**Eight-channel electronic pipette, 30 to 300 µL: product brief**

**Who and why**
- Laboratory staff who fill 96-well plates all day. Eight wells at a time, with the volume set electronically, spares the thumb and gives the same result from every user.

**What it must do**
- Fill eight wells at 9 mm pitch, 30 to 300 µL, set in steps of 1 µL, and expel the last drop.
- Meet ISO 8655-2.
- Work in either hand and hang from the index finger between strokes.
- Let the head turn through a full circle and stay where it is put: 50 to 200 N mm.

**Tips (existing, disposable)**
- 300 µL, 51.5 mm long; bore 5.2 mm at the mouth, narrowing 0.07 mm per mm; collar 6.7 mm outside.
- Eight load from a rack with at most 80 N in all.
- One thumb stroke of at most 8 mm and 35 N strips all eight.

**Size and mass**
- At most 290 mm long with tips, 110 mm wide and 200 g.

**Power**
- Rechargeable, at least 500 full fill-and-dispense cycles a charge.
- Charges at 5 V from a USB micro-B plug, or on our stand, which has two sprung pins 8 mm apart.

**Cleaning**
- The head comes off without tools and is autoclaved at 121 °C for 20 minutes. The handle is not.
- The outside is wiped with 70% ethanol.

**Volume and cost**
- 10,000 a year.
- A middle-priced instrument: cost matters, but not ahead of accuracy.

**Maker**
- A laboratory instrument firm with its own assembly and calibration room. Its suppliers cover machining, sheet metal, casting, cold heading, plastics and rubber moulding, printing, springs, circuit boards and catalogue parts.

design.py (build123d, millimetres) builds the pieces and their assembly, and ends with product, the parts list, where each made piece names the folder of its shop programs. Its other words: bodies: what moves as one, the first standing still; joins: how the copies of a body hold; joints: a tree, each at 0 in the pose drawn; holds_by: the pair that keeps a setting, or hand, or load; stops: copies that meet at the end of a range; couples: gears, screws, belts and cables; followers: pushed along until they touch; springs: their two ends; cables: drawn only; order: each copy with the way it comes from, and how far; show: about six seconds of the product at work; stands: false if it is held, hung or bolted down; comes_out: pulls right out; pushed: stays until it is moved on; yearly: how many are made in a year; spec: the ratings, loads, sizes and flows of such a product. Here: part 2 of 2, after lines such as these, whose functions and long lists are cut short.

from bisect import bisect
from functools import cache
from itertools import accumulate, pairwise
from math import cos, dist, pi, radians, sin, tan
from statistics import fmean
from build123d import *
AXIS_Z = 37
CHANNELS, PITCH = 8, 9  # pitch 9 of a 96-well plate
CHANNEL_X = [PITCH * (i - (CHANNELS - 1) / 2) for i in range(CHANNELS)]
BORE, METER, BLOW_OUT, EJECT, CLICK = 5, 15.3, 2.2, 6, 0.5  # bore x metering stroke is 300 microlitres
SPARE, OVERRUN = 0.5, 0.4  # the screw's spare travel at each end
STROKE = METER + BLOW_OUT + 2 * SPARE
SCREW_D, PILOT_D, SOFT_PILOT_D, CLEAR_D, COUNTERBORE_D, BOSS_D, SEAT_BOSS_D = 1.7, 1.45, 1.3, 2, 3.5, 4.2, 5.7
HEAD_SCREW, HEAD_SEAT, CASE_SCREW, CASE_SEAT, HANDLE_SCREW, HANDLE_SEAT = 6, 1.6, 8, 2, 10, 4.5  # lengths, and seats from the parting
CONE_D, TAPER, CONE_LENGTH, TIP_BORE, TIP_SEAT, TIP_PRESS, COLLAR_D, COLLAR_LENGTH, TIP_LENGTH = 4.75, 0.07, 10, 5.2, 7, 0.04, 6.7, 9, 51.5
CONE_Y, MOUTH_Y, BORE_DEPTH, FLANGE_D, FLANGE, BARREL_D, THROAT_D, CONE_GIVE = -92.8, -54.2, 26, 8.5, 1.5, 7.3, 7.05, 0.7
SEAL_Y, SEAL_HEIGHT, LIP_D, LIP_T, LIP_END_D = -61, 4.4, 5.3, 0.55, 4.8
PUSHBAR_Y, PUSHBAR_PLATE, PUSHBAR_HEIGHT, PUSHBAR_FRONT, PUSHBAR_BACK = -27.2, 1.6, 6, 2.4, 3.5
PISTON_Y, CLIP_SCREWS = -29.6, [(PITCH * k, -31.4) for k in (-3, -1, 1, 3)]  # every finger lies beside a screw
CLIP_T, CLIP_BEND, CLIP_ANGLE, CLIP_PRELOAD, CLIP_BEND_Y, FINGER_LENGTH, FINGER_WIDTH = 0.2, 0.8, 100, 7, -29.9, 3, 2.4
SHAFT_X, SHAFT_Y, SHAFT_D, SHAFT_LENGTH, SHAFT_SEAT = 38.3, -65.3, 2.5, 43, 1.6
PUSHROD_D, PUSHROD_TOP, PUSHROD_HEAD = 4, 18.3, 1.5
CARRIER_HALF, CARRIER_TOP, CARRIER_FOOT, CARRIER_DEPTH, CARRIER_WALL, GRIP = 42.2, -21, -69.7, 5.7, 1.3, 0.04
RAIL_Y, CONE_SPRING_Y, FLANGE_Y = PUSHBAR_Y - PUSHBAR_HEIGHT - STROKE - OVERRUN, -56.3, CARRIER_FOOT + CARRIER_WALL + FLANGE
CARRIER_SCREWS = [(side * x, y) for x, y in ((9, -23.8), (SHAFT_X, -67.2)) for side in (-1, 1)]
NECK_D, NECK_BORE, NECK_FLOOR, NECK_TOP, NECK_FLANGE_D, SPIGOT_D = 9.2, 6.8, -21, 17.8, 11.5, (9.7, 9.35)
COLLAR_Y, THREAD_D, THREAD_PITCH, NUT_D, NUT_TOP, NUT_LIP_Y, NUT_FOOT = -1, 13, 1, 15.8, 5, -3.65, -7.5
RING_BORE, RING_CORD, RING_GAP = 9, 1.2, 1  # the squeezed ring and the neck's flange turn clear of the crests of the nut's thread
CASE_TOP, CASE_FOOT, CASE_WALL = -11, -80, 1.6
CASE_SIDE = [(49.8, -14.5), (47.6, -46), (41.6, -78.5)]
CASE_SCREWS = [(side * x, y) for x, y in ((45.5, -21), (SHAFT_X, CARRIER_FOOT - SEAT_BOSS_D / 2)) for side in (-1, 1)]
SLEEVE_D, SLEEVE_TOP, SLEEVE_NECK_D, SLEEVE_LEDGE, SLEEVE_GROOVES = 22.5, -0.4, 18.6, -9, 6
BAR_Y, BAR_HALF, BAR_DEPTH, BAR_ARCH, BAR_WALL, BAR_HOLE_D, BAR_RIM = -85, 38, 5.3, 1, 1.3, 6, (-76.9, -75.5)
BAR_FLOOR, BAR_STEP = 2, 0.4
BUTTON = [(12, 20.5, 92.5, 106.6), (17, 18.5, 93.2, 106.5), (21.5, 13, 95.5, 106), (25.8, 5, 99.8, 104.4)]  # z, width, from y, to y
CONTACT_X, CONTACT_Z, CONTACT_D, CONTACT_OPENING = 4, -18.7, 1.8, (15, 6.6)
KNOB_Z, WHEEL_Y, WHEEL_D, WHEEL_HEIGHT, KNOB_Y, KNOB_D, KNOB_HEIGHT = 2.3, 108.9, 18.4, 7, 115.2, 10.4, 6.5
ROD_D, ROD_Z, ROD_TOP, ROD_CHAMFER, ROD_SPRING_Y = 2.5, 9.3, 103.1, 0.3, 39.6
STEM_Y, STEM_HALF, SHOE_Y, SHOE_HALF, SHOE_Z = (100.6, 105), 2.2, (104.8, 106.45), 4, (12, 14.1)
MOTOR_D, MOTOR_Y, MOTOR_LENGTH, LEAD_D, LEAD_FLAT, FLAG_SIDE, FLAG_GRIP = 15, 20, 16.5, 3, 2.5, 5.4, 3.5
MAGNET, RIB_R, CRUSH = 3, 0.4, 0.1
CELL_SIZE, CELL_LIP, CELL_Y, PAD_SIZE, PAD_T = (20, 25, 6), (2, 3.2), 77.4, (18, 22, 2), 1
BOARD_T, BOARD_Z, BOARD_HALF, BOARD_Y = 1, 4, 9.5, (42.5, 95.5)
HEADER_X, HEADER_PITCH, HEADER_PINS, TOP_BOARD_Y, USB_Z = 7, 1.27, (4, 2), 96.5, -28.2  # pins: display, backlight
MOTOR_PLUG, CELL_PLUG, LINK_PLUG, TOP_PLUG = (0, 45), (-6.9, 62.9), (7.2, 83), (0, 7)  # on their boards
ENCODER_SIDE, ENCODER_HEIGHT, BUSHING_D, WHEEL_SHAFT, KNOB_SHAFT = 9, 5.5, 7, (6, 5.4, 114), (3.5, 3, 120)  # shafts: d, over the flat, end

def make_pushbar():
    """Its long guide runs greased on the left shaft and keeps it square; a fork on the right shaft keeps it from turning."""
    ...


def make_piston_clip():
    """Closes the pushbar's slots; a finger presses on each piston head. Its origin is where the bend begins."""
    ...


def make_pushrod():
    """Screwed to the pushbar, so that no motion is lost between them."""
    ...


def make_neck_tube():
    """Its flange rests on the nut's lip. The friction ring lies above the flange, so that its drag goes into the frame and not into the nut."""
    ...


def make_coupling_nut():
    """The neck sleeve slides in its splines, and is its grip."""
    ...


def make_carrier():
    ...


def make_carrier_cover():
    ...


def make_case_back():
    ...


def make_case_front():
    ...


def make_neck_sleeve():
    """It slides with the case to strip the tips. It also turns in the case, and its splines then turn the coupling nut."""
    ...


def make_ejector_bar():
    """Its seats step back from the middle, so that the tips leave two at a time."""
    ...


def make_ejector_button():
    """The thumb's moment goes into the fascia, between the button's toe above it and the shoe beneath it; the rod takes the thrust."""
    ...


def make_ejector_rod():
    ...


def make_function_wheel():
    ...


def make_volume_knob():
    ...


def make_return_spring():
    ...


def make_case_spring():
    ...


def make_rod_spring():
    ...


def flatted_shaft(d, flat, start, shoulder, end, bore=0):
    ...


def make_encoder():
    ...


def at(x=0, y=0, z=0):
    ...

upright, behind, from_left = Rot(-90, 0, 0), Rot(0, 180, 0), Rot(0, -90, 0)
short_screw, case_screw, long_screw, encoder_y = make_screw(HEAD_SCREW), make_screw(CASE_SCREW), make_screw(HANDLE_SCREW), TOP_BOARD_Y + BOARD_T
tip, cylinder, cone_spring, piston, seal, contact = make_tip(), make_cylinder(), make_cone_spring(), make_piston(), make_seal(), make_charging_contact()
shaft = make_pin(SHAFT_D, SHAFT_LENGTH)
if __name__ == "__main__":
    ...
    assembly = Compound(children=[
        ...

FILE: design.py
        *[at(x, TOP_BOARD_Y, CONTACT_Z) * contact for x in (-CONTACT_X, CONTACT_X)],  # Charging contact
        at(0, encoder_y, KNOB_Z) * make_encoder(),  # Encoder-1
        at(0, 0, KNOB_Z) * flatted_shaft(*WHEEL_SHAFT[:2], encoder_y + 3, WHEEL_Y, WHEEL_SHAFT[2], KNOB_SHAFT[0] + 0.06),  # Wheel shaft-1
        at(0, 0, KNOB_Z) * flatted_shaft(*KNOB_SHAFT[:2], encoder_y + 1 + CLICK, KNOB_Y, KNOB_SHAFT[2]),  # Knob shaft-1
        at(0, WHEEL_Y, KNOB_Z) * make_function_wheel(),  # Function wheel-1
        at(0, KNOB_Y, KNOB_Z) * make_volume_knob(),  # Volume knob-1
        at() * make_ejector_button(),  # Ejector button-1
        at(0, 0, ROD_Z) * make_ejector_rod(),  # Ejector rod-1
        at(0, ROD_SPRING_Y, ROD_Z) * upright * make_rod_spring(),  # Rod spring-1
        at() * make_coupling_nut(),  # Coupling nut-1
        at(0, COLLAR_Y - RING_GAP / 2) * upright * Torus((RING_BORE + RING_CORD) / 2, RING_CORD / 2),  # Friction ring-1
        at() * make_neck_tube(),  # Neck tube-1
        at() * behind * make_carrier(),  # Carrier-1
        at() * make_carrier_cover(),  # Carrier cover-1
        *[at(x, y, -HEAD_SEAT) * behind * short_screw for x, y in CARRIER_SCREWS],  # Carrier screw
        *[at(x, SHAFT_Y) * upright * shaft for x in (-SHAFT_X, SHAFT_X)],  # Guide shaft
        *[at(x, CONE_Y) * cylinder for x in CHANNEL_X],  # Cylinder
        *[at(x, FLANGE_Y) * upright * cone_spring for x in CHANNEL_X],  # Cone spring
        at() * make_pushrod(),  # Pushrod-1
        at(0, NECK_FLOOR) * upright * make_return_spring(),  # Return spring-1
        at() * make_pushbar(),  # Pushbar-1
        at(0, PUSHBAR_Y - PUSHBAR_PLATE) * Rot(90, 0, 0) * short_screw,  # Pushrod screw-1
        at(0, CLIP_BEND_Y, PUSHBAR_FRONT) * make_piston_clip(),  # Piston clip-1
        *[at(x, y, PUSHBAR_FRONT + CLIP_T) * short_screw for x, y in CLIP_SCREWS],  # Clip screw
        *[at(x, PISTON_Y) * piston for x in CHANNEL_X],  # Piston
        *[at(x, SEAL_Y) * seal for x in CHANNEL_X],  # Seal
        at() * make_neck_sleeve(),  # Neck sleeve-1
        at(0, CARRIER_TOP) * upright * make_case_spring(),  # Case spring-1
        at() * behind * make_case_back(),  # Case back-1
        at() * make_case_front(),  # Case front-1
        *[at(x, y, -CASE_SEAT) * behind * case_screw for x, y in CASE_SCREWS],  # Case screw
        at() * make_ejector_bar(),  # Ejector bar-1
        *[at(x, CONE_Y + TIP_SEAT) * tip for x in CHANNEL_X],  # Tip
    ])

UP, DOWN, FRONT, BACK, LEFT, RIGHT = [0, 1, 0], [0, -1, 0], [0, 0, 1], [0, 0, -1], [-1, 0, 0], [1, 0, 0]
WHITE, CREAM, BLACK, STEEL = "#f4f4f2 plastic", "#f7f4ec plastic", "#1c1c1e plastic", "stainless steel"
ACTUATOR = "stepper linear actuator 15 mm, 3.7 V 1.5 W, 0.025 mm a step, 20 N"
ENCODER = "concentric dual rotary encoder 9 mm with detents and push switch"
EACH, UNSCREW, TIP_GAP = range(1, CHANNELS + 1), 360 * (NUT_TOP - COLLAR_Y) / THREAD_PITCH, BAR_Y - CONE_Y - TIP_SEAT
PLUG_Z, PLUG_PITCH, LEAD_X, TOP_PLUG_Y = BOARD_Z + BOARD_T + 0.9, 0.8, 11.1, TOP_BOARD_Y + BOARD_T + 1.6


def copies(name, count):
    return [f"{name}-{i}" for i in range(1, count + 1)]


def made(name, material, finish, **more):
    return {name: {"folder": name.lower().replace(" ", "_"), "material": material, "finish": finish, **more}}


def thread(male, y0, y1):
    return [{"male": male, "d": THREAD_D, "pitch": THREAD_PITCH, "from": [0, y0, 0], "to": [0, y1, 0]}]


def place(x=0, y=0, z=0):
    return [x, y, z + AXIS_Z]


def put(names, way, travel):
    return {"put": [names] if isinstance(names, str) else names, "from": way, "travel": travel}


def first(name):
    return {"put": [name]}


def slide(name, on, moves, at, down, up=0, **more):
    return {"name": name, "type": "slide", "on": on, "moves": moves, "at": at, "axis": UP, "range": [-down, up], **more}


def lead(d, colour, *stations):
    return {"d": d, "finish": f"{colour} plastic", "through": [["handle", place(*point), way] for point, way in stations]}


def act(name, grip, at, by, curve, hold="Right shell-1", **where):
    return {"act": name, **where, "from": curve[0][0], "to": curve[-1][0], "grip": grip, "at": at, "hold": hold, "by": by, "curve": curve, "source": "worked"}


def detents(pitch, peak):
    return [[pitch * k / 4, (2, peak, 2, 0)[k % 4]] for k in range(9)]


product = {
    "name": "8-channel electronic pipette, 300 uL",
    "yearly": 10000,
    "stands": False,
    "pieces": {
        **made("Right shell", "PC-ABS", WHITE), **made("Left shell", "PC-ABS", WHITE), **made("Fascia", "PC", BLACK), **made("Window", "PC", "clear"),
        **made("Frame", "PBT-GF30", BLACK, threads=thread(True, COLLAR_Y, NUT_TOP)), **made("Screw flag", "acetal (POM)", WHITE),
        **made("Main board", "FR4", "green plastic"), **made("Top board", "FR4", "green plastic"), **made("Charging contact", "brass C260", "gold"),
        **made("Cell pad", "foam", "black foam"), **made("Function wheel", "ABS", BLACK), **made("Volume knob", "ABS", "#1560c8 plastic"),
        **made("Ejector button", "acetal (POM)", BLACK), **made("Ejector rod", "stainless steel 304", STEEL), **made("Rod spring", "stainless steel 304", STEEL),
        **made("Coupling nut", "PEI", BLACK, threads=thread(False, NUT_TOP, NUT_LIP_Y)), **made("Neck tube", "PEI", BLACK),
        **made("Carrier", "PP-GF30", WHITE), **made("Carrier cover", "PP-GF30", WHITE), **made("Cylinder", "PEI", BLACK),
        **made("Pushrod", "PEI", "#b8862c plastic"), **made("Return spring", "stainless steel 304", STEEL), **made("Pushbar", "PEI", BLACK),
        **made("Cone spring", "stainless steel 304", STEEL), **made("Piston clip", "stainless spring steel 301", STEEL, flexible=True),
        **made("Piston", "PEI", "#b8862c plastic"), **made("Seal", "silicone", "black rubber"),
        **made("Neck sleeve", "PP", CREAM), **made("Case spring", "stainless steel 304", STEEL), **made("Case back", "PP", CREAM),
        **made("Case front", "PP", CREAM), **made("Ejector bar", "PP", CREAM),
        "Tip": {"bought": "pipette tip 300 uL, collar of tip 200, with sealing ring", "finish": "clear", "material": "PP medical"},
        **{name: {"bought": f"TAPPING {SCREW_D}x{HANDLE_SCREW}", "finish": STEEL} for name in ("Shell screw", "Board screw")},
        **{name: {"bought": f"TAPPING {SCREW_D}x{HEAD_SCREW}", "finish": STEEL, "material": "stainless steel 304"}
           for name in ("Carrier screw", "Clip screw", "Pushrod screw")},
        "Case screw": {"bought": f"TAPPING {SCREW_D}x{CASE_SCREW}", "finish": STEEL, "material": "stainless steel 304"},
        "Guide shaft": {"bought": f"ISO2338 {SHAFT_D}x{SHAFT_LENGTH}", "finish": STEEL, "material": "stainless steel 304"},
        "Friction ring": {"bought": f"ORING {RING_BORE}x{RING_CORD}", "material": "rubber EPDM"},
        "Home magnet": {"bought": f"MAGNET {MAGNET}x{MAGNET}"},
        "Motor": {"bought": ACTUATOR, "finish": STEEL, "material": "steel", "grams": 13},
        "Lead screw": {"bought": ACTUATOR, "finish": STEEL, "material": "stainless steel 303", "grams": 2},
        "Encoder": {"bought": ENCODER, "finish": "zinc", "material": "zinc", "grams": 2},
        "Wheel shaft": {"bought": ENCODER, "finish": "brass", "material": "brass C360", "grams": 1},
        "Knob shaft": {"bought": ENCODER, "finish": "brass", "material": "brass C360", "grams": 1},
        "Display": {"bought": "backlit segment LCD module 16 x 29, I2C, 3.3 V 0.05 W", "finish": "black plastic", "material": "glass", "grams": 3},
        "Cell": {"bought": "lithium-ion pouch cell 602025, 3.7 V 250 mAh, with protection and thermistor", "finish": "aluminium", "material": "aluminium", "grams": 6},
    },
    "bodies": {
        "handle": ["Right shell-1"],
        "screw": ["Lead screw-1", "Screw flag-1", "Home magnet-1"],
        "wheel": ["Wheel shaft-1", "Function wheel-1"],
        "knob": ["Knob shaft-1", "Volume knob-1"],
        "button": ["Ejector button-1", "Ejector rod-1"],
        "nut": ["Coupling nut-1"],
        "sleeve": ["Neck sleeve-1"],
        "head": ["Neck tube-1", "Friction ring-1", "Carrier-1", "Carrier cover-1", *copies("Carrier screw", 4), *copies("Guide shaft", 2),
                 "Return spring-1", "Case spring-1", *copies("Cone spring", CHANNELS)],
        "pistons": ["Pushrod-1", "Pushrod screw-1", "Pushbar-1", "Piston clip-1", *copies("Clip screw", 4), *copies("Piston", CHANNELS), *copies("Seal", CHANNELS)],
        "case": ["Case back-1", "Case front-1", *copies("Case screw", 4), "Ejector bar-1"],
        **{f"cone {i}": [f"Cylinder-{i}"] for i in EACH},
        **{f"tip {i}": [f"Tip-{i}"] for i in EACH},
    },
    "joins": [
        ["Window-1", "Fascia-1", "glue"], ["Display-1", "Main board-1", "solder"], ["Encoder-1", "Top board-1", "solder"],
        *[[name, "Top board-1", "solder"] for name in copies("Charging contact", 2)],
        ["Cell pad-1", "Frame-1", "glue"], ["Cell-1", "Cell pad-1", "glue"],  # the pad is self-adhesive on both faces
        ["Screw flag-1", "Lead screw-1", "press"], ["Home magnet-1", "Screw flag-1", "press"],
        ["Function wheel-1", "Wheel shaft-1", "press"], ["Volume knob-1", "Knob shaft-1", "press"], ["Ejector button-1", "Ejector rod-1", "press"],
    ],
    "joints": [
        slide("drive", "handle", "screw", place(0, MOTOR_Y), STROKE, holds_by=["Lead screw-1", "Motor-1"]),
        slide("eject", "handle", "button", place(0, STEM_Y[0], ROD_Z), EJECT),
        {"name": "mode", "type": "hinge", "on": "handle", "moves": "wheel", "at": place(0, WHEEL_Y, KNOB_Z), "axis": UP, "holds_by": ["Wheel shaft-1", "Encoder-1"]},
        {"name": "volume", "type": "turn-slide", "on": "handle", "moves": "knob", "at": place(0, KNOB_Y, KNOB_Z), "axis": UP,
         "range": {"slide": [-CLICK, 0]}, "holds_by": ["Knob shaft-1", "Encoder-1"]},
        {"name": "coupling", "type": "screw", "on": "handle", "moves": "nut", "at": place(0, NUT_TOP), "axis": UP, "pitch": THREAD_PITCH, "range": [-UNSCREW, 0],
         "comes_out": True},
        {"name": "swivel", "type": "hinge", "on": "nut", "moves": "head", "at": place(0, COLLAR_Y), "axis": UP, "holds_by": ["Friction ring-1", "Frame-1"]},
        slide("stroke", "head", "pistons", place(0, PUSHBAR_Y), STROKE + OVERRUN, OVERRUN),
        slide("strip", "head", "case", place(0, CARRIER_TOP), EJECT),
        {"name": "grip", "type": "hinge", "on": "case", "moves": "sleeve", "at": place(0, CASE_TOP), "axis": UP},
        *[slide(f"cone {i}", "head", f"cone {i}", place(x, FLANGE_Y), 0, CONE_GIVE) for i, x in zip(EACH, CHANNEL_X)],
        *[slide(f"tip {i}", f"cone {i}", f"tip {i}", place(x, CONE_Y), 2 * TIP_SEAT, loose=True, holds_by=[f"Tip-{i}", f"Cylinder-{i}"]) for i, x in zip(EACH, CHANNEL_X)],
    ],
    "couples": [{"follows": "grip", "drive": "swivel", "ratio": -1, "between": ["Neck sleeve-1", "Coupling nut-1"]}],  # the splines keep the sleeve still while the head turns
    "stops": [
        {"joint": "coupling", "at": 0, "between": ["Coupling nut-1", "Frame-1"]},
        {"joint": "drive", "at": 0, "between": ["Screw flag-1", "Frame-1"]}, {"joint": "drive", "at": -STROKE, "between": ["Screw flag-1", "Frame-1"]},
        {"joint": "stroke", "at": OVERRUN, "between": ["Pushbar-1", "Neck tube-1"]}, {"joint": "stroke", "at": -STROKE - OVERRUN, "between": ["Pushbar-1", "Carrier-1"]},
        {"joint": "eject", "at": 0, "between": ["Ejector button-1", "Right shell-1"]}, {"joint": "eject", "at": -EJECT, "between": ["Ejector button-1", "Fascia-1"]},
        {"joint": "strip", "at": 0, "between": ["Case back-1", "Carrier-1"]}, {"joint": "strip", "at": -EJECT, "between": ["Neck sleeve-1", "Carrier-1"]},
        *[{"joint": f"cone {i}", "at": 0, "between": [f"Cylinder-{i}", "Carrier-1"]} for i in EACH],
    ],
    "followers": [
        {"joint": "stroke", "between": ["Pushrod-1", "Lead screw-1"], "toward": 1},
        {"joint": "strip", "between": ["Neck sleeve-1", "Ejector rod-1"], "toward": 1},
        *[{"joint": f"tip {i}", "between": [f"Tip-{i}", "Ejector bar-1"], "pushed": True} for i in EACH],
    ],
    "springs": [
        {"copy": "Return spring-1", "from": ["head", place(0, NECK_FLOOR)], "to": ["pistons", place(0, PUSHROD_TOP - PUSHROD_HEAD)]},
        {"copy": "Case spring-1", "from": ["head", place(0, CARRIER_TOP)], "to": ["sleeve", place(0, SLEEVE_LEDGE)]},
        {"copy": "Rod spring-1", "from": ["handle", place(0, ROD_SPRING_Y, ROD_Z)], "to": ["button", place(0, STEM_Y[0], ROD_Z)]},
        *[{"copy": f"Cone spring-{i}", "from": ["head", place(x, CONE_SPRING_Y)], "to": [f"cone {i}", place(x, FLANGE_Y)]} for i, x in zip(EACH, CHANNEL_X)],
    ],
    "cables": [
        *[lead(0.5, colour, (((k - 1.5) * PLUG_PITCH, MOTOR_Y + MOTOR_LENGTH, PLUG_Z), UP), (((k - 1.5) * PLUG_PITCH, MOTOR_PLUG[1], PLUG_Z), UP))
          for k, colour in enumerate(("red", "blue", "yellow", "white"))],
        *[lead(0.5, colour, ((-k - 6, CELL_Y - CELL_SIZE[1] / 2 - CELL_LIP[0], -6), DOWN), ((0.4 - LEAD_X, 60.5 - k * PLUG_PITCH, -2.5), FRONT),
               ((0.4 - LEAD_X, CELL_PLUG[1] - k * PLUG_PITCH, BOARD_Z), FRONT), ((CELL_PLUG[0], CELL_PLUG[1] - k * PLUG_PITCH, PLUG_Z), RIGHT))
          for k, colour in ((-1, "black"), (0, "white"), (1, "red"))],
        lead(1.5, "grey", ((*LINK_PLUG, PLUG_Z), RIGHT), ((LEAD_X, BOARD_Y[1] - 4, PLUG_Z), UP), ((LEAD_X, TOP_BOARD_Y + BOARD_T, 4.5), UP),
             ((7.5, TOP_PLUG_Y + 1, 0), BACK), ((TOP_PLUG[0], TOP_PLUG_Y, -TOP_PLUG[1]), LEFT)),
    ],
    "order": [  # the head is drawn in by turning its sleeve
        *[{"group": f"channel {i}", "steps": [  # seal and bore are brushed with PFPE grease
            first(f"Piston-{i}"), put(f"Seal-{i}", DOWN, 6), put(f"Cylinder-{i}", DOWN, 12), put(f"Cone spring-{i}", UP, 45)]} for i in EACH],
        {"group": "neck", "steps": [
            first("Neck tube-1"), put("Friction ring-1", UP, 25), put("Coupling nut-1", DOWN, 35), put("Neck sleeve-1", DOWN, 30), put("Case spring-1", DOWN, 25),
            put("Return spring-1", UP, 45), put("Pushrod-1", UP, 55), put("Pushbar-1", DOWN, 10), put("Pushrod screw-1", DOWN, 15), put(copies("Guide shaft", 2), DOWN, 45)]},
        {"group": "head", "steps": [
            first("Carrier-1"), put("@neck", FRONT, 25), *[put(f"@channel {i}", FRONT, 15) for i in EACH], put("Piston clip-1", FRONT, 15), put(copies("Clip screw", 4), FRONT, 15),
            put("Carrier cover-1", FRONT, 20), put(copies("Carrier screw", 4), BACK, 15), put("Ejector bar-1", DOWN, 25),
            put("Case back-1", BACK, 25), put("Case front-1", FRONT, 25), put(copies("Case screw", 4), BACK, 20)]},
        {"group": "actuator", "steps": [{"put": ["Motor-1", "Lead screw-1"]}, put("Screw flag-1", UP, 10), put("Home magnet-1", UP, 6)]},
        {"group": "board", "steps": [first("Main board-1"), put("Display-1", FRONT, 10)]},  # the 12-way lead is plugged in before the display covers its socket
        {"group": "top", "steps": [first("Top board-1"), put(copies("Charging contact", 2), DOWN, 6), put(["Encoder-1", "Wheel shaft-1", "Knob shaft-1"], UP, 10)]},
        {"group": "face", "steps": [first("Fascia-1"), put("Window-1", FRONT, 10), put("Ejector button-1", UP, 20)]},
        {"group": "core", "steps": [  # the motor is plugged in before the fascia goes on; the cell comes after the screws, and plugs in from the side
            first("Frame-1"), put("@actuator", FRONT, 20), put("@board", FRONT, 15), put("@face", FRONT, 25), put(copies("Board screw", 4), BACK, 20),
            put("Ejector rod-1", DOWN, 110), put("Rod spring-1", DOWN, 110), put("@top", BACK, 20), put("Cell pad-1", BACK, 10), put("Cell-1", BACK, 10)]},
        first("Right shell-1"), put("@core", LEFT, 35), put("Left shell-1", LEFT, 35), put(copies("Shell screw", 3), LEFT, 25),
        put("Function wheel-1", UP, 15), put("Volume knob-1", UP, 10), put("@head", DOWN, 25), put(copies("Tip", CHANNELS), DOWN, 12),
    ],
    "show": [
        {"light": True, "seconds": 0.2}, {"move": {"mode": 45, "volume.turn": 180, "drive": -SPARE - METER}, "seconds": 1.1},
        {"move": {"volume.slide": -CLICK}, "seconds": 0.2}, {"move": {"volume.slide": 0, "drive": -SPARE}, "seconds": 1.3}, {"move": {"drive": SPARE - STROKE}, "seconds": 1.4},
        {"move": {"swivel": 30}, "seconds": 0.5}, {"move": {"swivel": 0}, "seconds": 0.4},
        {"move": {"eject": -EJECT, "strip": -EJECT}, "seconds": 1.6}, {"move": {"eject": 0, "strip": 0}, "seconds": 0.3},
    ],
    "spec": {
        "mates": [["Cylinder-1", "tip cone 200"], ["Tip-1", "tip 200"], ["Ejector bar-1", "pitch 9"]],
        "wetted": copies("Tip", CHANNELS), "meets": ["water", "ethanol", "autoclave"], "range_c": [4, 40],  # only head and tips are autoclaved
        "size": [100, 259, None], "grams": 157, "volts": 3.7, "watts": 1.6,
        "work": [{"drive": "drive", "by": "motor", "out": "stroke", "travel": STROKE, "newtons": 4, "rated": 20},
                 {"drive": "eject", "by": "finger", "out": "strip", "travel": EJECT, "newtons": 20}],
        "loads": [{"on": "Carrier-1", "newtons": 50, "way": UP, "at": place(0, MOUTH_Y)}, {"on": "Cylinder-1", "newtons": 50, "way": UP, "at": place(CHANNEL_X[0], CONE_Y)},
                  {"joint": "eject", "newtons": 30}],
        "flows": [{"of": "air", "bar": 0.03, "in": place(CHANNEL_X[0], CONE_Y + TIP_SEAT - TIP_LENGTH + 2), "out": place(CHANNEL_X[0], SEAL_Y - 5), "bore": 0.5}],
        "acts": [
            act("lift", "Right shell-1", place(13, 30), ["its weight"], [[0, 0], [1, 1.6], [40, 1.6]], mate="charging stand"),
            act("key press", "Volume knob-1", place(0, KNOB_Y + KNOB_HEIGHT, KNOB_Z), ["snap dome of the bought encoder"],
                [[0, 0], [-0.25, 3], [-0.4, 1.8], [-CLICK, 4]], joint="volume.slide"),
            act("knob detent", "Function wheel-1", place(WHEEL_D / 2 - 1, WHEEL_Y + 5, KNOB_Z), ["detent of the bought encoder"], detents(24, 14), joint="mode"),
            act("volume dial", "Volume knob-1", place(KNOB_D / 2 - 0.8, KNOB_Y + 5.5, KNOB_Z), ["detent of the bought encoder"], detents(24, 11), joint="volume.turn"),
            act("turn the head", "Case front-1", place(CASE_SIDE[1][0], CASE_SIDE[1][1]), [["Friction ring-1", "Frame-1"], ["Neck tube-1", "Coupling nut-1"]],
                [[0, 0], [2, 2.4], [6, 2], [90, 2]], joint="swivel"),
            act("tip on", "Tip-1", place(CHANNEL_X[0], CONE_Y), [["Tip-1", "Cylinder-1"]], [[-2 * TIP_SEAT, 0], [-TIP_PRESS / TAPER, 0], [0, 9]], joint="tip 1"),
            act("tip eject", "Ejector button-1", place(0, BUTTON[2][3], BUTTON[2][0]), ["Rod spring-1", "Case spring-1", *[[f"Tip-{i}", f"Cylinder-{i}"] for i in EACH]],
                [[0, 6], *[[-TIP_GAP - BAR_STEP * k - d, force + 5 * bool(k)] for k in range(CHANNELS // 2) for d, force in ((0, 7), (0.05, 24))], [-2.6, 8.5], [-EJECT, 11.5]], joint="eject"),
            act("unscrew the head", "Neck sleeve-1", place(0, CASE_TOP / 2, SLEEVE_D / 2), [["Coupling nut-1", "Frame-1"], "Friction ring-1"],
                [[0, 0], [-3, 300], [-20, 100], [-90, 40], [-UNSCREW, 20]], joint="coupling"),
            act("plug in the charger", "Right shell-1", place(0, TOP_BOARD_Y + 2, USB_Z), ["latch springs of the bought socket"], [[0, 0], [2.5, 10], [3.5, 4]], mate="USB micro-B plug"),
        ],
    },
}
